Subject: Charcoal and pellet cart grill

Hello,

We sell outdoor kitchens to keen home cooks and small caterers in North America. Many own a charcoal grill and a pellet smoker and have space for only one. We want one wheeled grill that burns both fuels, separately or together, in one closed cooking space. We expect to sell 300 a year.

It needs at least 0.75 m² of cooking area. The pellet side should take a whole 15 kg bag of 6 mm pellets and burn at least 1.5 kg an hour flat out. On the charcoal side, the cook must be able to change the distance between coals and food by at least 200 mm during cooking, with no more than 150 N at the hand. Opening the lid should take one hand and no more than 70 N. Both fires must be reachable without moving the food.

It stores in a bay 1.9 m long and rolls through a 1.1 m gate. In use, the back of its body stands 400 mm from a wall. Empty, it may weigh 270 kg. Cooks want a place beside the grill for a 15 kg tray and room underneath for 30 kg of fuel and tools.

It lives outdoors in rain and plugs into a 120 V, 15 A household outlet (NEMA 5-15). The test finger of IEC 60335-1 must not reach moving parts, including when the user has it open for cleaning.

Our works cost must stay under $2,800. The maker is a general metal fabricator that cuts, forms, machines, welds and paints. Foundries, press shops, moulders, enamellers, spring makers and the usual component dealers are within easy reach.

Regards,
Product manager, outdoor cooking

---

**What the brief turns into**

The storage bay limits length, the wall limits the lid's swing, and two hand forces limit the mechanisms. The loads are 150 N on the side table, worst at its outer edge, and 300 N on a shelf below. At 300 a year no die or mould pays back, so the grill is cut and folded sheet with bought components.

**Fitting two fires into 1.9 m**

The fireboxes stand side by side in one shell, 1,170 × 590 × 402 mm, under one hood. Charcoal is on the left and pellets on the right.

| Question | Choice | Alternative, and why it loses |
|---|---|---|
| Cooking area | Two lower grates, one upper | One level: 0.75 m² ÷ 0.506 m deep = 1.48 m of grate, against 1.05 m here; stored length grows to about 2.1 m |
| Side table | Folds down | Fixed: about 1.98 m overall |
| Hopper | On the right end | Behind: its top is above the rim, in the path of the hood, which sweeps 325 mm back |
| Coal height | Parallel arms | One pair of arms, fixed to the basket: they swing about 35° and would tip the coals |
| Hood | Two springs | None: about 90 N m ÷ 0.67 m = 134 N at the handle |

**Raising hot coals by hand**

Two 20 mm shafts, 52 mm apart, carry four 410 mm arms, and the arms keep the basket's carrier level. A lever, gripped at the front, drives a 90 mm crank inside the left double wall, out of the fire. Six hooks hold the lever. Between the end hooks the arms go from 15° below level to 19° above, so the basket moves 410 × (sin 19.4° + sin 15.1°) = 243 mm.

The hand moves about as far as the basket, so it lifts roughly the full weight, an estimated 126 N before friction. With a lever of the same length, halving that would double the 190 mm between the end hooks to 380 mm. With end room the slot would be taller than the 402 mm firebox.

The arms turn on bronze shoulder pins, clamped by screws and all-metal lock nuts, so nothing in the fire relies on thread locker. The ash pan rides under the basket and draws out through the left door.

**Feeding and burning pellets**

The hopper is 252 mm square inside. Above the funnel it holds 252² × 246 mm = 15.6 litres up to the guard. Funnel and throat add about 12. At 0.65 kg/l that is 18 kg.

An open-centred auger, 38 mm across with 35 mm pitch, turns at 2 rpm. If only the ring swept by the bar carries pellets, the feed is 754 mm² × 31 mm × 120 turns = 2.8 l/h, or 1.8 kg/h. The flight is flat bar coiled on edge.

Pellets fall 63 mm from the feed tube into the burn pot. That drop and the 250 mm tube are the guard against burn-back. There is no flap.

The flame rises through a collar in a grease floor that falls 4° each way to a capped drain. A sliding deflector sets smoking or direct flame.

Three 8 mm bars are welded across the collar's top with 17.5 mm gaps. Without them a test finger could reach down to the auger. With them it gets 80 mm past the bars, and the auger lies 119 mm below their tops.

**A hood that clears the wall**

The hood's rear top edge is cut off at a slope. Open at 70° it reaches 325 mm behind the body; a square corner would reach 375 mm and leave only 25 mm to the wall.

Each spring is stretched 102 mm at about 3.5 N/mm, so it pulls 360 N at 90 mm from the pivot. Two give 65 N m against the hood's estimated 90. The remaining 25 N m presses the felt seal and leaves 25 ÷ 0.67 = 37 N at the handle.

**A table that folds but can't be pulled off**

The table's weight keeps its two pivots in 8 mm deep seats, with its tail under a rod. To fold it, the user lifts the end 12°, draws it out 54 mm and lets it hang. Ribs inside the double wall back up its brackets. The bar above the table pulls the cart endwise, so only its 0.93 m depth meets the gate.

**Where the money goes**

The cost limit argues against an all-stainless body. Painted mild steel makes the shell, stand and hopper. Stainless is kept for the hood, table, hopper lid, handles and grates, for most parts that rub, and for the baskets, pot and collar bars in the fire. A 5 mm shell would also add some 22 kg over 3 mm.

| Pieces | Material | Process, and what it asks |
|---|---|---|
| Shell, ends, liners, stand | S235, 2 and 3 mm, painted | Laser, brake, MIG; inside radius one thickness, torch access |
| Doors, hopper, duct | S235, 2 and 3 mm, painted | Laser, brake, weld; steep slopes for pellets |
| Hood, table, lid | 304, 1.5 and 2 mm | Laser, brake, TIG |
| Baskets, carrier, ash pan, burn pot | 304, 1 to 3 mm | Laser, brake, TIG; holes cut flat |
| Deflector | S235, 3 mm, oiled | Laser, brake; slides on bare 304 rails |
| Lever, latches, hinges, dampers | 304, 2 to 8 mm | Laser, some brake work; 0.3 mm play in pivots |
| Shafts, handles, collar bars | 304 bar and tube | Saw, drill, tap |
| Shoulder pins | Bronze | Turned |
| Hood springs | 301 spring wire | Wound by a spring maker |

Castors, controller, gearmotor, fan, igniter, thermometers, toggle latches, expanded mesh, seals and fasteners are bought. Igniter, motor and fan take 200 + 50 + 20 = 270 W.

**Order of assembly**

1. Weld the firebox with its liners, floors and rails, then the stand; paint.
2. Fit castors, carrier with arms, shafts, basket and lever.
3. Weld and paint the pellet unit, then fit auger, igniter, fan, motor and controller. Bolt it on with four M10 and two M8 bolts.
4. Add burn pot, doors, deflector and grates.
5. Hang the hood and hook on its springs while it is open. Fit the table.

**Check against the brief**

| Target | Verdict |
|---|---|
| Cooking area 0.75 m² | Met: 0.87 m² |
| 15 kg of pellets | Met: about 18 kg |
| 1.5 kg/h | To be tested: 1.8 kg/h at the low estimate |
| Coal travel 200 mm | Met: 243 mm |
| Lift 150 N | To be tested: 126 N before friction; dry pivots could take it past 150 |
| Hood 70 N | To be tested: about 37 N before friction |
| Reach both fires | Met: drop-down doors below the grates open on the coals and on the pellet flame; the burn pot draws out under the firebox |
| Bay 1.9 m | Met: about 1.71 m, table folded |
| Gate 1.1 m | Met: 0.93 m over lever and springs |
| Wall 400 mm | Met: 325 mm |
| Mass 270 kg | To be weighed: the pieces add up to about 238 kg |
| Tray 15 kg | To be tested: estimated peak of 170 MPa at the bracket ribs |
| 30 kg below | Met by calculation: about 26 MPa in the shelf, load spread, against a yield of 235 MPa |
| Rain | To be tested: foam seals on the electric bay, fan inlet underneath |
| Outlet | Met: 2.3 A of 15 A |
| Test finger | Missed with the burn pot out: the auger ends about 2 mm inside an open 41 mm tube. The pot cover must work a switch, out of the finger's reach, that stops the auger as the cover comes off; the duct's heat limits where it can sit. Met from above through the flame collar, where the bars' tops are 119 mm above the auger against an 80 mm finger. Met at the pellet dump, where the path is about 135 mm against an 80 mm finger. Met under the open hopper lid, where the screwed guard is 579 mm above the auger |
| Cost $2,800 | Not costed; painted steel, the bought controller and die-free parts serve it, but bought parts, material and shop hours must be priced before release |

Other weak spots, of which I accept only the second and third:

- A slim hand could be forced up the dump chute. The manual says to let the fire burn out, then unplug, before dumping or cleaning. A second switch, on the dump gate, must stop the auger whenever the gate is open.
- Play in the lift lets the loaded carrier sag at the back. On the lowest hook it may rest on the firebox floor.
- The dampers have no end stops and turn all the way round.
- Burn-back protection without a flap needs a test. A thermostat on the feed tube must switch the auger on by itself, as the controller has no terminal free, and push embers back into the pot. Both switches must overrule it; the test must include an open gate and a power cut, when only the drop and the tube protect.

The model below doesn't have the two switches or the tube's thermostat yet. All of them hold up its release, and so do the burn-back test and the costing.

design.py (build123d, millimetres) builds the pieces and their assembly, and ends with product, the parts list, where each made piece names the folder of its shop programs. Part 1 of 3:

FILE: design.py
"""Cart grill with a charcoal firebox and a pellet firebox under one hood."""

from math import asin, atan2, cos, degrees, hypot, radians, sin, tan

from build123d import *


# Stock and fits
THIN, SHEET, PLATE, THICK = 2, 3, 5, 8
SEAM, SEAL_SEAM, CORNER = 0.3, 0.15, 0.5  # gaps at a welded edge, at a seal weld and at a folded corner
RIVET_HOLE, PILOT = 3.3, 3.3  # for 3.2 blind rivets and 4.2 tapping screws
CLEAR = {4: 4.5, 5: 5.5, 6: 6.6, 8: 9, 10: 11}
PLAY, ROOM = 0.3, 3  # of a pivot in a cut hole; between welded parts that get hot
GASKET_T, DOOR_SQUEEZE, POT_GASKET_T, POT_GAP = 4, 0.4, 4.8, 3  # felt
FOAM_T, FOAM_GAP = 2, 1.4  # rain seals of the electric bay

# Castors and stand
CASTOR_H, WHEEL_D, WHEEL_W, TREAD, WHEEL_RIBS = 242, 203, 50, 11, 10
CASTOR_PLATE, CASTOR_HOLES = (114, 102, 4), (76, 76)  # 4 x 4 1/2 inch top plate, bolted at the 3 x 3 inch ends of its slots
WELD_NUT, WELD_NUT_HOLE = (17, 8), 12.5  # DIN 929 M10
FORK_W, FORK_T, CROWN, TRAIL, AXLE_D = 68, 4, 18, 59, 12
AXLE_Z = WHEEL_D / 2 - CASTOR_H
PEDAL_PIVOT = (-42, -58)
STAND_W, STAND_D, RAIL, LEG_H, SHELF_H = 1080, 496, 76, 327, 16
CASTOR_IN = 5
CASTOR_X, CASTOR_Y = (STAND_W - CASTOR_PLATE[0]) / 2, (STAND_D - CASTOR_PLATE[1]) / 2 - CASTOR_IN
REAR_SET, EAR_H = 45, 40  # the rear castors stand further back, against the open hood
BADGE, BADGE_Z, BADGE_RIVETS = 73, 211, 58

# Firebox; heights count from its underside
BOX_W, BOX_D, BOX_H = 1170, 590, 402
BOX_Z = CASTOR_H + RAIL + LEG_H
RIM_FRONT, RIM_END = 38, 51
LINER_X, LINER_Y = 534, 265  # inner faces of the double walls
DRAIN_AT, DRAIN_D, DRAIN_BORE, DRAIN_L, DRAIN_TOP = (28, 238), 42.2, 35, 60, 9  # 1 1/4 NPT; its rim stands in the grease floor's hole all round
PROBE_AT, PROBE_L, LEAD_Z, GROMMET_HOLE = (551, -130), 100, 350, 12  # it stands on the rim, beside the food
COLLAR_W, COLLAR_H, FALL = 100, 100, 4  # the grease floor falls to the back and to the left
COLLAR_BAR_D, COLLAR_BAR_PITCH = 8, 25.5  # they keep the test finger of IEC 60335-1 off the auger
WEEP_D, WEEPS = 6, [(-560, 200), (560, 200), (0, -276), (0, 276), (200, -200)]  # the last vents the room under the grease floor

# Doors and their fittings
DOOR_X, DOOR_Z, DOOR_W, DOOR_H, DOOR_GAP = 267, 198, 462, 280, 11
JAMB_D = BOX_D / 2 - LINER_Y - 2 * SHEET
DOOR_D = JAMB_D + SHEET - GASKET_T + DOOR_SQUEEZE
DOOR_SEAL, DOOR_SWING = 20, 90
HINGE_OUT, HINGE_DROP, HINGE_PLAY, HINGE_TAIL = 22, 5, 1, 32  # the pivot, from the door's lower front edge
HINGE_SLEEVE = (8, 5, 6.2)  # the arm turns on it
BRACKET_L, BRACKET_W, BRACKET_DROP, BRACKET_HOLE = 58, 26, 22, 4.1
BRACKET_RIVETS = [(x, y) for x in (16, 51) for y in (-7, 7)]
ARM_RIVETS, ARM_RIVET_D = [(-HINGE_OUT - 15, v) for v in (20, 60)], 4.8
HANDLE_Z, DOOR_SPAN, HOOD_SPAN, HOOD_HANDLE_Z = 78, 284, 612, 42
BAR_D, BAR_OUT, BAR_TAP = 19, 55, 16
FOOT, FOOT_RIVETS, POST_W = (28, 52), (17, 40), 30
LATCH_X, LATCH_L, LATCH_W, LATCH_TAB, LATCH_SWING = 91, 81, 25, 32, 135
PAD_L, PAD_W = 48, 21  # under the latch
KEEPER_W, KEEPER_H, KEEPER_OUT, KEEPER_RIVETS = 48, 52, 19, (20, 41)
INTAKE_R, EXHAUST_R, DAMPER_HUB, BLADE_ANGLE, PORT_ANGLE = 77, 70, 13, 86, 70
WAVE = 0.6  # fitted height of a damper's wave washer

# Charcoal lift: the lever drives the upper pair of a parallelogram of arms
SLOT_X, SLOT_W, SLOT_H, NOTCH_RIM = -550, 24, 260, 10
HOOKS, HOOK_TOP, HOOK_PITCH, HOOK_L, HOOK_H, HOOK_LIP, HOOK_IN_USE = 6, 95, 38, 12, 7, 4, 4
NOTCH_RIVETS = [(s * (SLOT_W + NOTCH_RIM) / 2, k * (SLOT_H + NOTCH_RIM) / 2) for s in (-1, 1) for k in (-1, 0, 1)]
LEVER_X, LEVER_Y, LEVER_W, LEVER_ROOT, LEVER_KINK, GRIP_L, GRIP_RISE = -557.5, 275, 24, 36, 607, 178, 18
KNEE, CLEVIS_W, CLEVIS_REACH, EYE_D, EYE_BORE = 230, 20, 22, 16, 10.2  # here the lever swings sideways out of its hook
SHAFT_Y, SHAFT_D, SHAFT_L, SHAFT_GAP, SHAFT_PLAY, SHAFT_RING = 200, 20, 570, 52, 0.5, (30, 8, 21)
PIPE_D, PIPE_WALL, PIPE_L, PIPE_BOLT, PIPE_HOLE = 26.9, 3.2, 522, 16, 8.1  # held at the left wall, and free to grow toward the divider
ARM_L, ARM_W, ARM_HUB, CRANK, CRANK_W = 410, 24, 42, 90, 32
PIN_D, PIN_L, KNEE_PIN_L, PIN_THREAD = 10, 10, 40, 13  # ISO 7379
SPACER_D, SPACER_L, SPACER_HOLE, SPACER_WASHER = 18, 12, 8.1, (16, 1.6, 8.4)  # an M8 screw clamps each spacer to the carrier
ARM_EYE, NECK_D, NECK_L, NECK_CHAMFER = 12, 11.9, 6, 0.3  # an arm's reamed eye turns on the spacer's neck
ACCESS, ACCESS_AT, TOOL_HOLE = (140, 90), (155, 173), 24  # in the left end
LIFT_COVER, LIFT_COVER_AT, LIFT_COVER_SCREWS = (228, 124), (176, 173), (164, 100)
BASKET, BASKET_NOSE, BASKET_EAR, UNDER_AIR = (396, 350, 45), 20, (20, 10), 10
SHOULDER_H, SHOULDER_LEAD, SHOULDER_PLAY = 10, 16, 2  # under each ear; the play, a side, lets the hot basket grow
ASH_PAN, ASH_T, ASH_ROOM, ASH_NOSE, ASH_EAR, ASH_GRIP, ASH_HOOK = (406, 380, 25), 1, 6, 45, (140, 66), (96, 24), 3  # it draws out from the fourth hook
CARRIER_DROP, CARRIER_TOP, CARRIER_NOSE, RUNNER = 70, 14, 30, 28  # from the upper pins
CARRIER_W = ASH_PAN[0] + 2 * (ASH_ROOM + SHEET)
BASKET_Z = SHEET + ASH_PAN[2] + UNDER_AIR - CARRIER_DROP
PIPE_X, ROOT_X = 1 - LINER_X, LEVER_X - 2
CRANK_X = ROOT_X + PIN_L / 2
ARM_X = CARRIER_W / 2 + SPACER_L + NECK_L / 2  # from the middle of the door
LEVER_POST, LEVER_REACH, CLEVIS_H = -ROOT_X - PIN_L / 2 - LINER_X - SHEET, LEVER_Y + BOX_D / 2 + SHEET, KNEE_PIN_L + SHEET


def lever_angle(seat):
    """Rise of the lever when its lower edge lies at this height in the notch plate."""
    return degrees(atan2(seat, LEVER_REACH) + asin(LEVER_W / 2 / hypot(seat, LEVER_REACH)))


def arm_angle(lever):
    return lever + degrees(asin((LEVER_Y - SHAFT_Y) * sin(radians(lever)) / CRANK))


LEVER_SET, LEVER_ASH = (lever_angle(HOOK_TOP - k * HOOK_PITCH) for k in (HOOK_IN_USE, ASH_HOOK))
LEVER_END = -lever_angle(-SLOT_H / 2)
LANDED = asin((SHEET + CARRIER_DROP - DOOR_Z) / ARM_L)  # the arms, when the carrier stands on the floor
LEVER_LOW = degrees(atan2(CRANK * sin(LANDED), LEVER_Y - SHAFT_Y + CRANK * cos(LANDED)))

# Grates and deflector
ANGLE = 25
LOWER_GRATE, UPPER_GRATE = (526, 506), (1104, 305)
UPPER_Y, UPPER_RISE, UPPER_LAP = 95, 150, 10
MESH_PITCH, MESH_HOLE, MESH_LAP = (53, 23.5), (42, 18), 10
GUIDE_D, GUIDE_L, GUIDE_GAP, GUIDE_Z, GUIDE_SLOPE = 12, LINER_X - SHEET / 2, 380, 250, 4
DEFLECTOR_W, DEFLECTOR_LIP = 290, 22
WOOD_BASKET, WOOD_SLOT, WOOD_X, WOOD_RAIL_D, WOOD_RAIL_GAP = (160, 240, 60), (34, 4), 290, 10, 150

# Hood; heights count from its lower edge
HOOD_W, HOOD_D, HOOD_H, HOOD_LIP = 1176, 596, 402, 102
HOOD_TOP = (-10, 150)
HOOD_BACK, HOOD_HEM, HOOD_SEAL = 250, 20, 15
HOOD_Z = BOX_Z + BOX_H + GASKET_T  # its weight alone presses the gasket
HOOD_SLOPE = degrees(atan2(HOOD_H - HOOD_LIP, HOOD_TOP[0] + HOOD_D / 2))
GAUGE_X, GAUGE_UP, GAUGE_D, GAUGE_H, GAUGE_THREAD = 292, 160, 78, 28, 21.3  # 1/2 NPT
GAUGE_GLASS = 3  # toughened, against rain on the hot window
EXHAUST_AT, EXHAUST_TAB, EXHAUST_SET = (70, 315), 25, (-17, 38)
PIVOT_X, PIVOT_BACK, PIVOT_UP, HOOD_SWING, HEEL = 420, 20, 20, 70, 60
SPRING_EYE, SPRING_SPAN, SPRING_FREE, SPRING_D, SPRING_WIRE, SPRING_COILS = (90, 0), 326, 245, 40, 5, 36
HOOD_PIN_D, HOOD_PIN_L, HOOD_PIN_THREAD, HOOD_WASHER = 12, 20, 16, 2.5  # ISO 7379
SPRING_PIN_D, SPRING_PIN_L, SPRING_PIN_THREAD = 16, 60, 18  # ISO 7379
SPRING_L = SPRING_SPAN + SPRING_PIN_D + SPRING_WIRE  # the hooks bear on the far sides of the pins
LUG_REACH = PIVOT_BACK + (HOOD_D - BOX_D) / 2

# Side table; sizes count from its pivot
TABLE_AT = (-685, 935)
TABLE_L, TABLE_W, TABLE_UP, TABLE_LIP, TABLE_DOWN, TABLE_EDGE, TABLE_TAIL = 412, 414, 53, 24, 16, -4, 85
TABLE_ROCK, TABLE_TILT, TABLE_SLIDE, TABLE_FOLD, TABLE_SLEEVE = 38, 12, 54, (-120.5, 78.5), (12, 5, 8.4)
TABLE_SEAT = TABLE_ROCK * sin(radians(TABLE_TILT))  # the table rocks up out of its seats with its tail under the rod
BRACKET_GAP, PULL_AT, PULL_D, STOP_X, STOP_D = 402, (21, 112), 25, 45, 16
BRACKET_ROOT, RIB_NECK = (-47, 27), 14  # where it meets the firebox

# Hopper; sizes count from the middle of its lower left edge
HOPPER_X, HOPPER_Z, HOPPER_W, HOPPER_H = 620, 490, 256, 790
HOPPER_IN = HOPPER_W / 2 - THIN
LID_T, LID_SKIRT, LID_OVER, LID_TAIL, LID_SWING = 1.5, 14, 3, 8, 114
PIANO_L, PIANO_LEAF, PIANO_T, KNUCKLE, PIANO_RIVETS = 240, 20, 1, 4.5, [(x, -13) for x in (-90, -30, 30, 90)]
PANEL_Z, PANEL, PANEL_SCREWS, PANEL_CUT = 353, (190, 150), (170, 130), (130, 120)
DISPLAY, DISPLAY_UP, DISPLAY_OUT, SCREEN, SCREEN_X = (147, 82), 10, 28, (94, 52), -15
KNOB_AT, BUTTON_AT, TERMINALS, TERMINAL_PITCH, TERMINAL_AT = (57, 28), (57, -7), 10, 11, (-56, -18)
HATCH, HATCH_Z, HATCH_LAP, HATCH_SCREWS = (200, 330), 195, 22, (222, 176, 2, 3)
HANGER_Z, HANGER, HANGER_BOLTS = 510, (200, 70), 150
FUNNEL_TOP, GUARD_Z, GUARD_LIP, GUARD_SCREWS, GUARD_MESH = 470, 715, 25, 120, (34, 38, 6)
DUMP_AT, CHUTE, GATE_ARM, GATE_LAP = (88, 104), (80, 40), 44, 4
CORD_AT, EARTH_AT, GROMMET_AT, PLUG_AT = (175, 0), (200, -70), (-90, 230), (775, 0, 185)

# Burner, in the hopper's measure
DUCT_L, DUCT_W, DUCT_EAR, DUCT_BOLTS = 297, 220, 32, (130, 252)
DUCT_H = BOX_Z - HOPPER_Z - SHEET
COVER_W, COVER_DROP, COVER_LIP, COVER_SEAL = 248, 20, 16, 10
TOGGLE_Z, TOGGLE_REACH, TOGGLE_PIVOT, CLAW_PIVOT, TOGGLE_RIVETS = 57, 67, 12, (-12, 10.5), (-24, -42)
POT_X, POT_L, POT_W, POT_FLOOR, AIR_HOLE = -235, 96, 84, 30, 6
POT_H = DUCT_H - 1 - POT_FLOOR
AUGER_Y, AUGER_Z, TUBE_D, TUBE_L, TUBE_PLAY = 50, 117, 45, 250, 0.4
FLIGHT_D, FLIGHT_BAR, FLIGHT_PITCH, FLIGHT_TURNS = 38, (8, 4), 35, 9  # open-centred
MOUTH_X = POT_X + POT_L / 2 - SHEET  # feed tube and igniter sleeve end flush with the inside of the pot
THROAT_L, THROAT_R, THROAT_FRONT, THROAT_BACK = 128, 25, 65, 45
THROAT_TOP = (HOPPER_IN - AUGER_Y - THROAT_R * tan(radians(THROAT_BACK / 2))) * tan(radians(THROAT_BACK)) - THROAT_R
THROAT_LIP = -THROAT_R * tan(radians(THROAT_FRONT / 2)) - (THROAT_TOP + THROAT_R) / tan(radians(THROAT_FRONT))
END_X, MOTOR_GAP, GEARBOX_T, MOTOR_BOLTS = THIN + THROAT_L + PLATE, 35, 22, [(22, -27), (-22, 27)]
BEARING_PLATE, CHUTE_TOP = (64, 74), AUGER_Z + THROAT_TOP - (HOPPER_IN - DUMP_AT[1]) * tan(radians(THROAT_BACK))
BUSH_BORE, BUSH_D, BUSH_L, BUSH_FLANGE = 16, 22, 16, (28, 3)
SPIGOT_D, SPIGOT_L, JOURNAL_D, JOURNAL_L, SOCKET_D, SOCKET_L, CROSS_X, CROSS_HOLE = 21.8, 45, 15.94, 41, 8.1, 23, 30, 4.1
STUB_X = END_X - BUSH_FLANGE[1] - 0.3
IGNITER_Z, SLEEVE_D, SLEEVE_WALL, SLEEVE_OUT, SLEEVE_PORT, SET_SCREW_X = 54, 20, 2.5, 35, (-80, 6), 22
SLEEVE_L = SLEEVE_OUT - MOUTH_X
IGNITER_D, IGNITER_BORE, IGNITER_TIP = 14, 7, 6  # its tip lies in the pellets
FAN_AT, FAN, FAN_T, FAN_BORE, FAN_HOLES = (-45, 67), 120, 38, 115, 105

LOW, HIGH = (Align.CENTER, Align.CENTER, Align.MIN), (Align.CENTER, Align.CENTER, Align.MAX)
SIDES = (-1, 1)


def polar(r, angle):
    return r * cos(radians(angle)), r * sin(radians(angle))


def grid(dx, dy, nx=2, ny=2, at=(0, 0)):
    return [(at[0] + (i - (nx - 1) / 2) * dx, at[1] + (j - (ny - 1) / 2) * dy) for i in range(nx) for j in range(ny)]


def holes(d, points):
    with BuildSketch() as sketch:
        with Locations(*points):
            Circle(d / 2)
    return sketch.sketch


def outline(points, radius):
    with BuildSketch() as sketch:
        Polygon(*points, align=None)
        fillet(sketch.vertices(), radius)
    return sketch.sketch


def folded(points, t):
    """Section of a folded sheet, by its outside, counter-clockwise. The inside radius is one thickness."""
    with BuildSketch() as section:
        with BuildLine():
            FilletPolyline(*points, radius=2 * t)
            offset(amount=t, side=Side.LEFT)
        make_face()
    return section.sketch


def channel(width, depth, t):
    return folded([(width / 2, -depth), (width / 2, 0), (-width / 2, 0), (-width / 2, -depth)], t)


def pan(w, d, h, t):
    """A sheet with its face on z = 0 and four edges folded down, lapped at the corners."""
    # Corners that show or must be tight are welded shut and dressed; they are drawn as folded
    with BuildPart() as part:
        for plane, across, along, lap in ((Plane.YZ, d, w, 0), (Plane.XZ, w, d, t + CORNER)):
            with BuildSketch(plane):
                add(channel(across, h, t))
            extrude(amount=along / 2 - 2 * t, both=True)
            with BuildSketch(plane):
                with Locations(*grid(across - t, 0, 2, 1, (0, -h / 2 - t))):
                    Rectangle(t, h - 2 * t)
            extrude(amount=along / 2 - lap, both=True)
    return part.part


def tab(width, height, t, radius):
    """A finger tab, folded up from an edge along y at x = 0."""
    with BuildPart() as part:
        with BuildSketch(Plane.XZ):
            add(folded([(-t, 0), (2 * t, 0), (2 * t, height)], t))
        extrude(amount=width / 2, both=True)
        fillet(part.edges().filter_by(Axis.X).group_by(Axis.Z)[-1], radius)
    return part.part


def sectors(inner, outer, angle, turn=0):
    """Two opposite sectors of a ring."""
    with BuildSketch() as sketch:
        with PolarLocations(0, 2, turn):
            Polygon((0, 0), polar(2 * outer, -angle / 2), polar(2 * outer, angle / 2), align=None)
        Circle(outer, mode=Mode.INTERSECT)
        Circle(inner, mode=Mode.SUBTRACT)
        fillet(sketch.vertices(), 2)
    return sketch.sketch


def plate(w, h, t, radius=0):
    with BuildPart() as part:
        with BuildSketch():
            RectangleRounded(w, h, radius) if radius else Rectangle(w, h)
        extrude(amount=t)
    return part.part


def rod(d, length, bore=0, tap=0, depth=0):
    """Round stock along z from 0: a tube, or a bar that is tapped at both ends."""
    with BuildPart() as part:
        Cylinder(d / 2, length, align=LOW)
        if bore:
            Hole(bore / 2)
        if tap:
            with Locations(Plane.XY.offset(length), Plane.YX):
                Cylinder(tap / 2, depth, align=HIGH, mode=Mode.SUBTRACT)
                Cylinder(TAP_DRILL[tap] / 2, depth + TAP_ROOM, align=HIGH, mode=Mode.SUBTRACT)
    return part.part


TAP_DRILL, TAP_ROOM = {5: 4.2, 6: 5, 8: 6.8}, 5

# ---- Stand

CASTORS = [(x * CASTOR_X, y) for x in SIDES for y in (-CASTOR_Y, CASTOR_Y + REAR_SET)]
BADGE_HOLES = grid(BADGE_RIVETS, 0, 2, 1, (-RAIL / 2, BADGE_Z))


def make_rack():
    with BuildPart() as rack:
        add(pan(STAND_W, STAND_D, RAIL, SHEET), rotation=(180, 0, 0))
        with Locations(*[(x, y) for castor in CASTORS for x, y in grid(*CASTOR_HOLES, at=castor) if y < STAND_D / 2]):
            Hole(WELD_NUT_HOLE / 2)
        with BuildSketch():  # open under the shelf
            RectangleRounded(STAND_W - 4 * RAIL, STAND_D - 2 * RAIL, 20)
        extrude(amount=SHEET, mode=Mode.SUBTRACT)
    return rack.part


def make_castor_ear():
    """It takes a rear castor's outer bolts, behind the rack."""
    with BuildPart() as ear:
        with BuildSketch(Plane.XZ):
            add(channel(CASTOR_PLATE[0], EAR_H, SHEET), rotation=180)
        extrude(amount=CASTOR_IN - REAR_SET)
        with Locations(*grid(CASTOR_HOLES[0], 0, 2, 1, (0, CASTORS[1][1] + (CASTOR_HOLES[1] - STAND_D) / 2))):
            Hole(WELD_NUT_HOLE / 2)
    return ear.part


def make_shelf():
    return pan(STAND_W - 4 * SHEET, STAND_D - 4 * SHEET, SHELF_H, THIN)


def make_leg(badge=False):
    with BuildPart() as leg:
        with BuildSketch():
            add(folded([(-RAIL, 0), (0, 0), (0, RAIL)], SHEET))
        extrude(amount=LEG_H)
        if badge:
            with BuildSketch(Plane.XZ):
                add(holes(RIVET_HOLE, BADGE_HOLES))
            extrude(amount=-SHEET, mode=Mode.SUBTRACT)
    return leg.part


def make_name_plate():
    with BuildPart() as badge:
        add(plate(BADGE, BADGE, THIN, 2))
        with GridLocations(BADGE_RIVETS, 0, 2, 1):
            Hole(RIVET_HOLE / 2)
    return badge.part


# ---- Firebox

HINGE_Z = DOOR_Z - DOOR_H / 2 - HINGE_DROP
HINGES = [(side * DOOR_X + hand * DOOR_W / 2, hand) for side in SIDES for hand in SIDES]  # door edge, and its outward way
HINGE_HOLES = [(x - hand * (HINGE_PLAY + u), HINGE_Z - BRACKET_DROP + v) for x, hand in HINGES for u, v in BRACKET_RIVETS]
KEEPER_HOLES = grid(*KEEPER_RIVETS, at=(0, DOOR_Z + HANDLE_Z))
NOTCH_HOLES = [(SLOT_X + u, DOOR_Z + v) for u, v in NOTCH_RIVETS]
DUCT_HOLES = grid(*DUCT_BOLTS, at=(HOPPER_X - DUCT_L + 115, 0))
SHAFTS = [(SHAFT_Y, DOOR_Z), (SHAFT_Y, DOOR_Z - SHAFT_GAP)]
LIFT_COVER_HOLES = grid(*LIFT_COVER_SCREWS, at=ACCESS_AT)
WALL_H = BOX_H - 2 * SHEET
FLAME_AT, FLAME_PORT = (HOPPER_X + POT_X, AUGER_Y), (POT_L - 2 * SHEET, POT_W, SHEET)
GREASE_PLANE = Plane((SHEET / 2, LINER_Y, SHEET), (1, 0, tan(radians(FALL))), (-tan(radians(FALL)), tan(radians(FALL)), 1))

def make_shell():
    y = BOX_D / 2
    with BuildPart() as shell:
        with BuildSketch(Plane.YZ):
            add(folded([(RIM_FRONT - y, BOX_H), (-y, BOX_H), (-y, 0), (y, 0), (y, BOX_H), (y - RIM_FRONT, BOX_H)], SHEET))
        extrude(amount=BOX_W / 2, both=True)
        with BuildSketch(Plane.XZ.offset(y)):
            with Locations((-DOOR_X, DOOR_Z), (DOOR_X, DOOR_Z)):
                RectangleRounded(DOOR_W + 2 * DOOR_GAP, DOOR_H + 2 * DOOR_GAP, 5)
            with Locations((SLOT_X, DOOR_Z)):
                Rectangle(SLOT_W, SLOT_H)
            add(holes(RIVET_HOLE, KEEPER_HOLES + NOTCH_HOLES))
            add(holes(BRACKET_HOLE, HINGE_HOLES))
        extrude(amount=-SHEET, mode=Mode.SUBTRACT)
        with BuildSketch():  # flame port, drain, duct bolts, and weep holes under the double walls and the grease floor
            with Locations(FLAME_AT):
                RectangleRounded(*FLAME_PORT)
            add(holes(DRAIN_D + 2 * SEAL_SEAM, [DRAIN_AT]))
            add(holes(WELD_NUT_HOLE, DUCT_HOLES))
            add(holes(WEEP_D, WEEPS))
        extrude(amount=SHEET, mode=Mode.SUBTRACT)
    return shell.part


def make_flame_collar():
    """It leads the flame up through the grease floor."""
    with BuildPart() as collar:
        with BuildSketch():
            RectangleRounded(COLLAR_W, COLLAR_W, 2 * SHEET)
            offset(amount=-SHEET, mode=Mode.SUBTRACT)
        extrude(amount=COLLAR_H - SHEET)
    return collar.part

def make_collar_bar():
    return rod(COLLAR_BAR_D, COLLAR_W - 2 * SHEET)


def make_grease_floor():
    """Seal-welded all round, it falls from the door's sill to the drain in the back corner."""
    def lie(x, y):
        return tuple(GREASE_PLANE.to_local_coords(Axis((x, y, 0), (0, 0, 1)).intersect(GREASE_PLANE)))[:2]

    def square(w, d, at, radius):
        a, b, c, d = (lie(*corner) for corner in grid(w, d, at=at))
        return outline([a, c, d, b], radius)

    with BuildPart() as floor:
        with BuildSketch():
            add(square(GUIDE_L - 2 * SEAL_SEAM, 2 * (LINER_Y - SEAL_SEAM), (LINER_X - GUIDE_L / 2, 0), THIN))
            add(square(COLLAR_W + 2 * SEAL_SEAM, COLLAR_W + 2 * SEAL_SEAM, FLAME_AT, 2 * SHEET), mode=Mode.SUBTRACT)
            add(holes(DRAIN_D + 2 * SEAL_SEAM, [lie(*DRAIN_AT)]), mode=Mode.SUBTRACT)
        extrude(amount=THIN)
    return floor.part


def make_jamb():
    """Two of these close the double wall round a door, and space the liner."""
    x, y = DOOR_W / 2 + DOOR_GAP + THIN, DOOR_H / 2 + DOOR_GAP + THIN
    with BuildPart() as jamb:
        with BuildSketch():
            add(folded([(-x, -y), (x, -y), (x, y - THIN - SEAM)], THIN))
        extrude(amount=-JAMB_D)
    return jamb.part


def make_end(side):
    with BuildPart() as end:
        with BuildSketch(Plane.XZ):
            add(folded([(0, BOX_H / 2), (0, BOX_H), (-RIM_END, BOX_H)], SHEET))
        extrude(amount=BOX_D / 2 - RIM_FRONT - SEAM, both=True)
        with BuildSketch(Plane.YZ):
            with Locations((0, SHEET + (WALL_H - SHEET) / 2)):
                RectangleRounded(BOX_D - 2 * SHEET, WALL_H - SHEET, SHEET)
        extrude(amount=-SHEET)
        with BuildSketch(Plane.YZ):
            if side < 0:  # the lift's drive is fitted through these
                with Locations(ACCESS_AT):
                    RectangleRounded(*ACCESS, 10)
                add(holes(TOOL_HOLE, [(LEVER_Y - 2, DOOR_Z)]))
                add(holes(5, LIFT_COVER_HOLES))
            else:  # for the probe's leads
                add(holes(GROMMET_HOLE, [(PROBE_AT[1], LEAD_Z)]))
        extrude(amount=-SHEET, mode=Mode.SUBTRACT)
        if side > 0:
            with Locations((PROBE_AT[0] - BOX_W / 2, PROBE_AT[1], BOX_H)):
                Hole(4, SHEET)
    return end.part if side > 0 else mirror(end.part, Plane.YZ)


def make_lift_cover():
    with BuildPart() as cover:
        with Locations(LIFT_COVER_AT):
            add(plate(*LIFT_COVER, THIN, 6))
        with Locations(*LIFT_COVER_HOLES):
            Hole(CLEAR[5] / 2)
    return cover.part


def make_front_liner():
    with BuildPart() as liner:
        with BuildSketch():
            with Locations((0, BOX_H / 2)):
                Rectangle(2 * (LINER_X + SHEET), WALL_H)
            with Locations((-DOOR_X, DOOR_Z), (DOOR_X, DOOR_Z)):
                RectangleRounded(DOOR_W - 2 * DOOR_SEAL, DOOR_H - 2 * DOOR_SEAL, 5, mode=Mode.SUBTRACT)
        extrude(amount=SHEET)
    return liner.part


def make_rear_liner():
    return plate(2 * LINER_X, WALL_H, THIN)


def make_side_liner(side):
    with BuildPart() as liner:
        with BuildSketch():
            with Locations((-LINER_Y, SHEET)):
                Rectangle(LINER_Y + BOX_D / 2 - 2 * SHEET, WALL_H, align=Align.MIN)
            if side < 0:  # the lift's shafts turn in it, and the lever post's tap runs out
                add(holes(SHAFT_D + SHAFT_PLAY, SHAFTS), mode=Mode.SUBTRACT)
                add(holes(CLEAR[8], [(LEVER_Y, DOOR_Z)]), mode=Mode.SUBTRACT)
        extrude(amount=SHEET)
    return liner.part


def make_divider():
    with BuildPart() as divider:
        with BuildSketch():
            with Locations((-LINER_Y, SHEET)):
                Rectangle(2 * LINER_Y, BOX_H - 2 * ANGLE - SHEET, align=Align.MIN)
            add(holes(SHAFT_D + SHAFT_PLAY, SHAFTS), mode=Mode.SUBTRACT)
        extrude(amount=SHEET / 2, both=True)
    return divider.part


def make_angle(length, mitred=True):
    with BuildPart() as angle:
        with BuildSketch(Plane.YZ):
            Rectangle(ANGLE, SHEET, align=Align.MIN)
            Rectangle(SHEET, ANGLE, align=Align.MIN)
        extrude(amount=length / 2, both=True)
        if mitred:
            for side in SIDES:
                split(bisect_by=Plane((side * length / 2, 0, 0), z_dir=(side, 1, 0)), keep=Keep.BOTTOM)
    return angle.part


def make_deflector_rail():
    return rod(GUIDE_D, GUIDE_L)


def make_mesh(size):
    """Flattened expanded steel, 3/4 inch no. 9."""
    (w, d), (px, py), (a, b) = [s - 2 * (ANGLE - MESH_LAP) for s in size], MESH_PITCH, MESH_HOLE
    nx, ny = int(w // px), int(d // py)
    diamond = Wire.make_polygon([(a / 2, 0), (0, b / 2), (-a / 2, 0), (0, -b / 2)])
    openings = [Pos(p) * diamond for p in grid(px, py, nx, ny) + grid(px, py, nx - 1, ny - 1)]
    return Solid.extrude(Face(Wire.make_rect(w, d), openings), (0, 0, SHEET))


def make_grate_stand():
    """The upper grate's frame drops over both stands, which hold it all ways."""
    width = UPPER_GRATE[1] - 2 * SHEET - ROOM
    with BuildPart() as stand:
        with BuildSketch():
            with Locations((0, UPPER_RISE / 2)):
                Rectangle(width, UPPER_RISE)
                RectangleRounded(width - 100, UPPER_RISE - 70, 15, mode=Mode.SUBTRACT)
        extrude(amount=SHEET / 2, both=True)
    return stand.part


def make_deflector():
    with BuildPart() as deflector:
        with BuildSketch(Plane.YZ):
            add(channel(GUIDE_GAP + GUIDE_D + 2 * SHEET + ROOM, DEFLECTOR_LIP, SHEET))
        extrude(amount=DEFLECTOR_W / 2, both=True)
    return deflector.part


def make_ash_pan():
    """A drawer under the basket. Its front rises to a grip."""
    with BuildPart() as drawer:
        add(pan(*ASH_PAN, ASH_T), rotation=(180, 0, 0))
        with BuildSketch(Plane.XZ.offset(ASH_PAN[1] / 2)):
            with Locations((0, (ASH_EAR[1] + ASH_PAN[2] / 2) / 2)):
                RectangleRounded(ASH_EAR[0], ASH_EAR[1] - ASH_PAN[2] / 2, 10)
            with Locations((0, (ASH_EAR[1] + ASH_PAN[2]) / 2 - 2)):
                SlotOverall(*ASH_GRIP, mode=Mode.SUBTRACT)
        extrude(amount=-ASH_T)
    return drawer.part


def make_wood_rail():
    return rod(WOOD_RAIL_D, GUIDE_L)


def make_wood_basket():
    """The flame heats its closed floor, which keeps embers and ash out of the grease. Narrow slots above it let air in."""
    with BuildPart() as basket:
        add(pan(*WOOD_BASKET, THIN))
        with BuildSketch(Plane.YZ):
            with Locations(*grid(25, 0, 8, 1, (0, -WOOD_BASKET[2] / 2 - THIN))):
                SlotOverall(*WOOD_SLOT, rotation=90)
        extrude(amount=WOOD_BASKET[0], both=True, mode=Mode.SUBTRACT)
    return basket.part


# ---- Charcoal lift


def make_notch_plate():
    with BuildPart() as notches:
        with BuildSketch():
            RectangleRounded(SLOT_W + 2 * NOTCH_RIM, SLOT_H + 2 * NOTCH_RIM, 4)
            Rectangle(SLOT_W, SLOT_H, mode=Mode.SUBTRACT)
            with Locations(*[(-SLOT_W / 2, HOOK_TOP - k * HOOK_PITCH) for k in range(HOOKS)]):
                Polygon((0, 0), (0, -HOOK_H), (HOOK_L, -HOOK_H), (HOOK_L, HOOK_LIP), (HOOK_L - 2, HOOK_LIP), (HOOK_L - 3, 0), align=None)
            add(holes(RIVET_HOLE, NOTCH_RIVETS), mode=Mode.SUBTRACT)
        extrude(amount=SHEET)
    return notches.part


def make_lever_root():
    """The lever's pivot is at the origin and the grip toward +x, as in the next two pieces."""
    with BuildPart() as root:
        with BuildSketch():
            Circle(LEVER_ROOT / 2 - 2)
            Polygon((0, 2 - LEVER_ROOT / 2), (KNEE - CLEVIS_REACH, -CLEVIS_H / 2), (KNEE - CLEVIS_REACH, CLEVIS_H / 2), (0, LEVER_ROOT / 2 - 2), align=None)
            Circle((PIN_D + PLAY) / 2, mode=Mode.SUBTRACT)
            with Locations((LEVER_Y - SHAFT_Y + CRANK - 1.5, 0)):
                SlotCenterToCenter(6, PIN_D + PLAY, mode=Mode.SUBTRACT)
        extrude(amount=THICK / 2, both=True)
    return root.part


def make_lever_clevis():
    with BuildPart() as clevis:
        with BuildSketch():
            with Locations(Pos(KNEE - CLEVIS_REACH, 0) * Rot(Z=90)):
                add(channel(CLEVIS_H, CLEVIS_REACH + CLEVIS_W / 2, SHEET))
        extrude(amount=CLEVIS_W / 2, both=True)
        fillet(clevis.edges().filter_by(Axis.Y).group_by(Axis.X)[-1], 5)
        with Locations(Plane.XZ * Pos(KNEE, 0)):
            Hole((8 + PLAY) / 2)
        with BuildSketch(Plane.XZ):  # the screw's shoulder passes the upper cheek and seats on the lower
            add(holes(PIN_D + PLAY, [(KNEE, 0)]))
        extrude(amount=-CLEVIS_H, mode=Mode.SUBTRACT)
    return clevis.part


def make_lift_lever():
    start, root, half = KNEE + EYE_D / 2, LEVER_ROOT / 2, LEVER_W / 2
    with BuildPart() as lever:
        with BuildSketch():
            Polygon((start, -root), (LEVER_KINK - 90, -half), (LEVER_KINK - half, -half), (LEVER_KINK - half, half), (LEVER_KINK - 90, half), (start, root), align=None)
            with Locations(Pos(LEVER_KINK - half, 0) * Rot(Z=GRIP_RISE) * Pos(GRIP_L / 2, 0)):
                SlotCenterToCenter(GRIP_L, LEVER_W)
        extrude(amount=THICK / 2, both=True)
    return lever.part


def make_lever_eye():
    return rod(EYE_D, LEVER_ROOT, bore=EYE_BORE)


def make_lever_post():
    return rod(SHAFT_D, LEVER_POST, bore=8)


def make_lift_crank():
    """It swings inside the double wall, out of the fire."""
    with BuildPart() as crank:
        with BuildSketch():
            with Locations((CRANK / 2, 0)):
                SlotCenterToCenter(CRANK, CRANK_W)
            Circle((SHAFT_D + PLAY) / 2, mode=Mode.SUBTRACT)
            add(holes(8, [(CRANK, 0)]), mode=Mode.SUBTRACT)
        extrude(amount=-THICK)
    return crank.part


def make_lift_shaft():
    with BuildPart() as shaft:
        add(rod(SHAFT_D, SHAFT_L))
        with Locations(Plane.YZ * Pos(0, PIPE_X + PIPE_BOLT - CRANK_X)):
            Hole(PIPE_HOLE / 2)
    return shaft.part


def make_arm_pipe():
    with BuildPart() as pipe:
        add(rod(PIPE_D, PIPE_L, bore=PIPE_D - 2 * PIPE_WALL))
        with Locations(Plane.YZ * Pos(0, PIPE_BOLT)):
            Hole(PIPE_HOLE / 2)
    return pipe.part


def make_lift_arm():
    with BuildPart() as arm:
        with BuildSketch():
            Circle(ARM_HUB / 2)
            with Locations((ARM_L / 2, 0)):
                SlotCenterToCenter(ARM_L, ARM_W)
            Circle((PIPE_D + PLAY) / 2, mode=Mode.SUBTRACT)
            add(holes(ARM_EYE, [(ARM_L, 0)]), mode=Mode.SUBTRACT)
        extrude(amount=PLATE / 2, both=True)
    return arm.part


def make_basket_spacer():
    """A shoulder pin: screw and lock nut clamp it square on the carrier's wall, at z = 0, and leave the arm free on its neck."""
    with BuildPart() as spacer:
        Cylinder(SPACER_D / 2, SPACER_L, align=LOW)
        Cylinder(NECK_D / 2, SPACER_L + NECK_L, align=LOW)
        chamfer(spacer.edges().group_by(Axis.Z)[-1], NECK_CHAMFER)
        Hole(SPACER_HOLE / 2)
    return spacer.part


def make_basket():
    """It hangs in the carrier's notches by four ears, and lifts out. Shoulders under the ears centre it between the carrier's walls."""
    (w, d, h), (ear_l, ear_h) = BASKET, BASKET_EAR
    shoulders = CARRIER_W - 2 * (SHEET + SHOULDER_PLAY)
    with BuildPart() as basket:
        add(pan(w, d, h, SHEET))
        with BuildSketch(*[Plane.XZ.offset(side * (d - SHEET) / 2) for side in SIDES]):
            with Locations((0, ear_h / 2 - h)):
                RectangleRounded(w + 2 * ear_l, ear_h, 2)
            with Locations((0, ear_h + SHOULDER_H - h)):
                Rectangle(shoulders, SHOULDER_H, align=(Align.CENTER, Align.MAX))
                Polygon((-shoulders / 2, 0), (shoulders / 2, 0), (w / 2, SHOULDER_LEAD), (-w / 2, SHOULDER_LEAD), align=None)
        extrude(amount=SHEET / 2, both=True)
        with BuildSketch():
            with GridLocations(24, 108, 15, 3):
                SlotOverall(98, 15, rotation=90)
        extrude(amount=-SHEET, mode=Mode.SUBTRACT)
    return basket.part


def make_carrier():
    """The upper pins lie on the x axis. The ash pan slides on its runners, as far as the lip at the back."""
    back = ASH_PAN[1] - ASH_NOSE + ASH_T - SHEET
    length, middle = back + CARRIER_NOSE, (back - CARRIER_NOSE) / 2
    notches = grid(BASKET[1] - SHEET, 0, 2, 1, (BASKET[1] / 2 - BASKET_NOSE, BASKET_Z + BASKET[2] - BASKET_EAR[1]))
    with BuildPart() as carrier:
        with BuildSketch(Plane.XZ.offset(CARRIER_NOSE)):
            with Locations((0, -CARRIER_DROP)):
                add(channel(CARRIER_W, CARRIER_DROP + CARRIER_TOP, SHEET), rotation=180)
        extrude(amount=-length)
        with Locations(Pos(0, back, -CARRIER_DROP) * Rot(Z=90)):
            add(tab(CARRIER_W - 2 * RUNNER, ASH_PAN[2], SHEET, 3))
        with BuildSketch():
            with Locations((0, middle)):
                RectangleRounded(CARRIER_W - 2 * RUNNER, length - 2 * RUNNER, 10)
        extrude(amount=-CARRIER_DROP, mode=Mode.SUBTRACT)
        with BuildSketch(Plane.YZ):
            add(holes(SPACER_HOLE, [(0, 0), (0, -SHAFT_GAP)]))
            with Locations((middle + 10, (CARRIER_TOP - CARRIER_DROP) / 2)):  # air to the fire
                RectangleRounded(length - 100, CARRIER_DROP + CARRIER_TOP - 40, 10)
            with Locations(*notches):
                Rectangle(SHEET + ROOM, CARRIER_DROP, align=(Align.CENTER, Align.MIN))
        extrude(amount=CARRIER_W, both=True, mode=Mode.SUBTRACT)
    return carrier.part


# ---- Doors and fittings; z points out of the face that carries them


def foot_holes(span, z):
    return [p for side in SIDES for p in grid(*FOOT_RIVETS, at=(side * span / 2, z))]


def make_door(side):
    with BuildPart() as door:
        add(pan(DOOR_W, DOOR_H, DOOR_D, SHEET))
        with BuildSketch():
            add(holes(RIVET_HOLE, foot_holes(DOOR_SPAN, HANDLE_Z)))
            add(holes(CLEAR[8], [(side * (LATCH_X - DOOR_X), HANDLE_Z)]))
            if side < 0:  # air ports behind the damper
                add(sectors(DAMPER_HUB + 9, INTAKE_R - 8, PORT_ANGLE))
                Circle((10 + PLAY) / 2)
        extrude(amount=-SHEET, mode=Mode.SUBTRACT)
        with BuildSketch(Plane.YZ):
            add(holes(ARM_RIVET_D + 0.1, [(HINGE_Z - DOOR_Z + v, HINGE_OUT + u) for u, v in ARM_RIVETS]))
        extrude(amount=DOOR_W, both=True, mode=Mode.SUBTRACT)
    return door.part


def make_hinge_bracket(hand):
    with BuildPart() as bracket:
        with BuildSketch(Plane.XZ):
            add(folded([(0, 2 * PLATE + 1), (0, 0), (BRACKET_L, 0)], PLATE))
        extrude(amount=BRACKET_W / 2, both=True)
        fillet(bracket.edges().filter_by(Axis.Z).group_by(Axis.X)[-1], 4)
        with Locations(*BRACKET_RIVETS):
            Hole(BRACKET_HOLE / 2)
        with BuildSketch(Plane.YZ):
            Polygon((-BRACKET_W / 2, 2 * PLATE), (BRACKET_W / 2, 2 * PLATE), (BRACKET_DROP + 7, HINGE_OUT - 7), (BRACKET_DROP, HINGE_OUT + 10), (-BRACKET_W / 2, HINGE_OUT + 2), align=None)
            add(holes(20, [(BRACKET_DROP, HINGE_OUT)]))
            add(holes(6 + PLAY, [(BRACKET_DROP, HINGE_OUT)]), mode=Mode.SUBTRACT)
        extrude(amount=PLATE)
    return bracket.part if hand < 0 else mirror(bracket.part, Plane.YZ)


def make_hinge_arm():
    """The pivot is at the origin and x points out of the door. The tail stops the open door on the firebox."""
    back = 1 - HINGE_OUT - DOOR_D
    with BuildPart() as arm:
        with BuildSketch():
            add(outline([(back, 10), (2 - HINGE_OUT, 10), (-8, -9), (HINGE_TAIL - 10, -HINGE_OUT), (HINGE_TAIL, -HINGE_OUT), (HINGE_TAIL, 10 - HINGE_OUT), (12, 9), (4 - HINGE_OUT, 50), (-5 - HINGE_OUT, 72), (back, 72)], 3))
            Circle((HINGE_SLEEVE[0] + PLAY) / 2, mode=Mode.SUBTRACT)
            add(holes(ARM_RIVET_D + 0.1, ARM_RIVETS), mode=Mode.SUBTRACT)
        extrude(amount=SHEET / 2, both=True)
    return arm.part


def make_handle_foot():
    with BuildPart() as foot:
        add(plate(*FOOT, THIN, 4))
        with GridLocations(*FOOT_RIVETS, 2, 2):
            Hole(RIVET_HOLE / 2)
    return foot.part


def make_handle_post():
    boss = BAR_D / 2 + 1.5
    with BuildPart() as post:
        with BuildSketch(Plane.YZ):
            with BuildLine():
                Polyline((-boss, BAR_OUT), (-POST_W / 2, THIN), (POST_W / 2, THIN), (boss, BAR_OUT))
                ThreePointArc((boss, BAR_OUT), (0, BAR_OUT + boss), (-boss, BAR_OUT))
            make_face()
            add(holes(CLEAR[6], [(0, BAR_OUT)]), mode=Mode.SUBTRACT)
        extrude(amount=SHEET / 2, both=True)
    return post.part


def make_handle_bar(span):
    return rod(BAR_D, span - SHEET, tap=6, depth=BAR_TAP)


def make_latch():
    flat = LATCH_L - 2 * SHEET
    with BuildPart() as latch:
        with BuildSketch():
            Circle(LATCH_W / 2)
            Rectangle(flat, LATCH_W, align=(Align.MIN, Align.CENTER))
            Circle((8 + PLAY) / 2, mode=Mode.SUBTRACT)
        extrude(amount=SHEET)
        with Locations((flat, 0)):
            add(tab(LATCH_W, LATCH_TAB, SHEET, 6))
    return latch.part


def make_latch_pad():
    """The latch bears on it close to the keeper. Its bolt is set in the pad's thread, and jammed by the nut behind the door."""
    with BuildPart() as pad:
        with BuildSketch():
            with Locations(((PAD_L - PAD_W / 2) / 2, 0)):
                SlotOverall(PAD_L + PAD_W / 2, PAD_W)
            Circle(4, mode=Mode.SUBTRACT)
        extrude(amount=PLATE)
    return pad.part

def make_keeper():
    """Each latch slides down a ramp behind its prong and lies on the ear."""
    low, seat, grip = -KEEPER_H / 2, -LATCH_W / 2, PLATE + SHEET + 0.1
    with BuildPart() as keeper:
        with BuildSketch(Plane.XZ.offset(-low)):
            add(channel(KEEPER_W, KEEPER_OUT, SHEET), rotation=180)
        extrude(amount=low - seat)
        with BuildSketch():
            Rectangle(KEEPER_W - 4 * SHEET, KEEPER_H)
        extrude(amount=SHEET)
        fillet(keeper.edges().filter_by(Axis.Z).group_by(Axis.Y)[-1], 4)
        with BuildSketch(*[Plane.YZ.offset(side * (KEEPER_W - SHEET) / 2) for side in SIDES]):
            Polygon((seat, grip), (seat + 4, grip), (5, grip + 3), (5, KEEPER_OUT - 3), (2, KEEPER_OUT), (seat, KEEPER_OUT), align=None)
        extrude(amount=SHEET / 2, both=True)
        with GridLocations(*KEEPER_RIVETS, 2, 2):
            Hole(RIVET_HOLE / 2)
    return keeper.part


def make_damper(radius, tab_at, tab_size):
    with BuildPart() as damper:
        with BuildSketch():
            add(sectors(DAMPER_HUB / 2, radius, BLADE_ANGLE))
            Circle(DAMPER_HUB)
            with Locations(tab_at):
                Rectangle(3 * THIN, tab_size[0], align=(Align.MAX, Align.CENTER))
            Circle((10 + PLAY) / 2, mode=Mode.SUBTRACT)
        extrude(amount=THIN)
        with Locations(tab_at):
            add(tab(*tab_size, THIN, 6))
    return damper.part


def make_intake_damper():
    return make_damper(INTAKE_R, Rot(Z=180 + BLADE_ANGLE / 2) * Pos(INTAKE_R - 16, 1) * Rot(Z=90), (26, 22))


def make_exhaust_damper():
    return make_damper(EXHAUST_R, Pos(EXHAUST_R + 1, 0), (14, EXHAUST_TAB))


# ---- Hood

HOOD_SECTION = [(HOOD_D / 2, 0), (HOOD_D / 2, HOOD_BACK), (HOOD_TOP[1], HOOD_H), (HOOD_TOP[0], HOOD_H), (-HOOD_D / 2, HOOD_LIP), (-HOOD_D / 2, 0)]

HOOD_FACE = Plane((0, -HOOD_D / 2, HOOD_LIP), (1, 0, 0), (0, -sin(radians(HOOD_SLOPE)), cos(radians(HOOD_SLOPE))))
GAUGES = [(-GAUGE_X, GAUGE_UP), (GAUGE_X, GAUGE_UP)]
SPRING_FOOT = (SPRING_EYE[0], SPRING_EYE[1] - SPRING_SPAN)


def make_hood():
    with BuildPart() as hood:
        with BuildSketch(Plane.YZ):
            add(folded([(HOOD_D / 2 - HOOD_HEM, 0), *HOOD_SECTION, (HOOD_HEM - HOOD_D / 2, 0)], THIN))
        extrude(amount=HOOD_W / 2, both=True)
        with BuildSketch(HOOD_FACE):
            add(holes(GAUGE_THREAD + 0.7, GAUGES))
        with BuildSketch(Plane.XZ.offset(HOOD_D / 2)):
            add(holes(RIVET_HOLE, foot_holes(HOOD_SPAN, HOOD_HANDLE_Z)))
        extrude(amount=-THIN, mode=Mode.SUBTRACT)
    return hood.part


def make_hood_end(side):
    with BuildPart() as end:
        with BuildSketch(Plane.YZ):
            add(outline(HOOD_SECTION, 2 * THIN))
            offset(amount=-THIN)
            Rectangle(HOOD_D, 4 * THIN, mode=Mode.SUBTRACT)
            with Locations(EXHAUST_AT):  # smoke ports
                add(sectors(DAMPER_HUB + 9, EXHAUST_R - 6, PORT_ANGLE), mode=Mode.SUBTRACT)
                Circle((10 + PLAY) / 2, mode=Mode.SUBTRACT)
        extrude(amount=-THIN)
        with BuildSketch(Plane.XZ):
            add(folded([(-HOOD_HEM, 0), (0, 0), (0, HOOD_HEM)], THIN))
        extrude(amount=HOOD_D / 2 - HOOD_HEM - SEAM, both=True)
    return end.part if side > 0 else mirror(end.part, Plane.YZ)


def make_hood_arm():
    """The pivot is at the origin and x points back. Past 50 degrees the hood's weight holds it open, with the heel on the firebox."""
    (x, y), heel, top = SPRING_EYE, Vector(-LUG_REACH, -HEEL).rotate(Axis.Z, HOOD_SWING), HOOD_BACK - PIVOT_UP - 10
    with BuildPart() as arm:
        with BuildSketch():
            Polygon((-PIVOT_BACK, -12), (0, -17), (heel.X, heel.Y), (x + 14, y - 8), (x, y + 16), (10, 70), (10 - PIVOT_BACK, top), (-PIVOT_BACK, top), align=None)
            add(holes(32, [SPRING_EYE]))
            Circle((HOOD_PIN_D + PLAY) / 2, mode=Mode.SUBTRACT)
            add(holes(12 + PLAY, [SPRING_EYE]), mode=Mode.SUBTRACT)
        extrude(amount=PLATE / 2, both=True)
    return arm.part


def make_hood_lug():
    x, y = SPRING_FOOT
    with BuildPart() as lug:
        with BuildSketch():
            add(outline([(-LUG_REACH, y - 40), (x + 16, y - 14), (x + 16, y + 14), (10, y + 70), (16, 16), (-14, 16), (-LUG_REACH, -32)], 6))
            Circle((10 + PLAY) / 2, mode=Mode.SUBTRACT)
            add(holes(12 + PLAY, [SPRING_FOOT]), mode=Mode.SUBTRACT)
        extrude(amount=PLATE / 2, both=True)
    return lug.part


def make_hood_spring():
    return rod(SPRING_D, SPRING_L, bore=SPRING_D - 2 * SPRING_WIRE)


# ---- Side table; z is up and the pivot runs along y


def make_table_bracket():
    wall, (x, z), half = -BOX_W / 2 - TABLE_AT[0], PULL_AT, 14
    with BuildPart() as bracket:
        with BuildSketch():
            Polygon((10, -half), (wall, BRACKET_ROOT[0]), (wall, BRACKET_ROOT[1]), (x + 27, z - 15), (x + 14, z - 4), (x - 13, z), (x - 13, TABLE_SEAT + half),
                    (-half, TABLE_SEAT + half), (-half, -5), (-5, -half), align=None)
            add(holes(PULL_D + 1, [PULL_AT]))
            # The table's weight locks its pivots in the seats. To fold, it is lifted out of them and drawn along the slots
            with Locations((TABLE_ROCK * (1 - cos(radians(TABLE_TILT))) - TABLE_SLIDE / 2, TABLE_SEAT)):
                SlotCenterToCenter(TABLE_SLIDE, 2 * half)
                SlotCenterToCenter(TABLE_SLIDE, TABLE_SLEEVE[0] + PLAY, mode=Mode.SUBTRACT)
            with BuildLine(mode=Mode.PRIVATE):
                seat = CenterArc((TABLE_ROCK, 0), TABLE_ROCK, 180, -TABLE_TILT)
            SlotArc(seat, TABLE_SLEEVE[0] + PLAY, mode=Mode.SUBTRACT)
            add(holes(CLEAR[8], [PULL_AT]), mode=Mode.SUBTRACT)
        extrude(amount=SHEET / 2, both=True)
    return bracket.part


def make_bracket_rib():
    """Inside the double wall it takes the bracket's moment to the liner and the rim. The lever passes its neck."""
    (low, knee), top, depth = (TABLE_AT[1] + z - BOX_Z for z in BRACKET_ROOT), BOX_H - SHEET, BOX_W / 2 - LINER_X - 2 * SHEET - SEAM
    with BuildPart() as rib:
        with BuildSketch():
            Polygon((0, low), (RIB_NECK, low), (RIB_NECK, knee - 5), (depth, knee + 5), (depth, top), (5, top), (0, top - 5), align=None)
        extrude(amount=SHEET / 2, both=True)
    return rib.part


def make_table():
    with BuildPart() as table:
        with Locations((0, 0, TABLE_UP)):
            add(pan(2 * TABLE_L, TABLE_W, TABLE_LIP, THIN))
        split(bisect_by=Plane.YZ.offset(TABLE_EDGE), keep=Keep.BOTTOM)
        with BuildSketch(*[Plane.XZ.offset(side * (TABLE_W - THIN) / 2) for side in SIDES]):
            Polygon((-TABLE_L, TABLE_UP - TABLE_LIP), (10, -TABLE_DOWN), (13, 3 - TABLE_DOWN), (13, 24), (TABLE_EDGE, 40), align=None)
            Circle((8 + PLAY) / 2, mode=Mode.SUBTRACT)
        extrude(amount=THIN / 2, both=True)
        with BuildSketch(Plane.XY.offset(TABLE_UP)):  # the tail lies under the stop rod
            RectangleRounded(2 * TABLE_TAIL, BRACKET_GAP - 2, 5)
        extrude(amount=-THIN)
    return table.part


def make_table_rib():
    top = TABLE_UP - THIN
    with BuildPart() as rib:
        with BuildSketch():
            add(outline([(20 - TABLE_L, top - 12), (0, 2 - TABLE_DOWN), (14, -8), (TABLE_TAIL - 6, top - 14), (TABLE_TAIL - 6, top), (20 - TABLE_L, top)], 3))
            Circle((8 + PLAY) / 2, mode=Mode.SUBTRACT)
        extrude(amount=SHEET / 2, both=True)
    return rib.part


def make_table_stop():
    return rod(STOP_D, BRACKET_GAP)


def make_pull_handle():
    return rod(PULL_D, BRACKET_GAP, tap=8, depth=BAR_TAP)


# ---- Hopper

HOPPER_FACE = Plane((HOPPER_W / 2, -HOPPER_W / 2, 0), (1, 0, 0), (0, -1, 0))
HOPPER_BACK = Plane((0, HOPPER_W / 2, 0), (1, 0, 0), (0, -1, 0))
PIANO_Z = HOPPER_H + PIANO_T - KNUCKLE / 2
HANGER_HOLES = grid(HANGER_BOLTS, 0, 2, 1, (0, HANGER_Z))
GUARD_HOLES = grid(GUARD_SCREWS, 0, 2, 1, (0, GUARD_Z + GUARD_LIP - 9))
DUMP, GATE_AT = (CHUTE[0] - 2 * THIN, CHUTE[1] - 2 * THIN), (DUMP_AT[0], DUMP_AT[1] - GATE_ARM)
PIANO_HOLES = [(HOPPER_W / 2 + u, PIANO_Z + v) for u, v in PIANO_RIVETS]


def make_hopper_front():
    with BuildPart() as front:
        with BuildSketch():
            add(folded([(0, HOPPER_W / 2), (0, -HOPPER_W / 2), (HOPPER_W, -HOPPER_W / 2)], THIN))
        extrude(amount=HOPPER_H + PIANO_T)
        with BuildSketch(HOPPER_FACE):
            with Locations((0, PANEL_Z)):
                RectangleRounded(*PANEL_CUT, 5)
            add(holes(PILOT, grid(*PANEL_SCREWS, at=(0, PANEL_Z))))
        extrude(amount=-THIN, mode=Mode.SUBTRACT)
        with BuildSketch(Plane.YZ):  # toward the duct
            with Locations(FAN_AT):  # finger guard
                with GridLocations(0, 11.5, 1, 10):
                    Rectangle(FAN_BORE + 2, 8.5)
                Circle(FAN_BORE / 2, mode=Mode.INTERSECT)
            for d, at in ((TUBE_D + TUBE_PLAY, (AUGER_Y, AUGER_Z)), (SLEEVE_D + TUBE_PLAY, (AUGER_Y, IGNITER_Z)), (GROMMET_HOLE, GROMMET_AT)):
                add(holes(d, [at]))
            add(holes(PILOT, grid(FAN_HOLES, FAN_HOLES, at=FAN_AT)))
            add(holes(CLEAR[8], HANGER_HOLES))
            add(holes(CLEAR[4], GUARD_HOLES))
        extrude(amount=THIN, mode=Mode.SUBTRACT)
    return front.part


def make_hopper_back():
    with BuildPart() as back:
        with BuildSketch():
            add(folded([(HOPPER_W, -HOPPER_IN), (HOPPER_W, HOPPER_W / 2), (THIN, HOPPER_W / 2)], THIN))
        extrude(amount=HOPPER_H)
        with BuildSketch(Plane.YZ.offset(HOPPER_W)):  # service opening and guard screws
            with Locations((0, HATCH_Z)):
                RectangleRounded(*HATCH, 8)
            add(holes(PILOT, grid(*HATCH_SCREWS, at=(0, HATCH_Z))))
            add(holes(CLEAR[4], GUARD_HOLES))
        extrude(amount=-THIN, mode=Mode.SUBTRACT)
        with BuildSketch(HOPPER_BACK):  # lid hinge
            add(holes(RIVET_HOLE, PIANO_HOLES))
        extrude(amount=THIN, mode=Mode.SUBTRACT)
    return back.part


def make_hopper_floor():
    with BuildPart() as floor:
        with BuildSketch():
            with Locations((HOPPER_W / 2, 0)):
                RectangleRounded(2 * HOPPER_IN, 2 * HOPPER_IN, THIN)
            add(Pos(CORD_AT) * (Circle(7, mode=Mode.PRIVATE) & Rectangle(14, 12.6, mode=Mode.PRIVATE)), mode=Mode.SUBTRACT)  # strain relief bush 14 x 12.6
            add(holes(CLEAR[4], [EARTH_AT]), mode=Mode.SUBTRACT)
            with Locations(*grid(0, 11, 1, 14, (90, -38))):  # the fan's inlet, out of the rain
                SlotOverall(120, 5, mode=Mode.SUBTRACT)
            with Locations(DUMP_AT):  # pellet dump, as wide as the chute so that pellets don't bridge
                RectangleRounded(*DUMP, THIN, mode=Mode.SUBTRACT)
            add(holes(10 + PLAY, [GATE_AT]), mode=Mode.SUBTRACT)
        extrude(amount=THIN)
    return floor.part
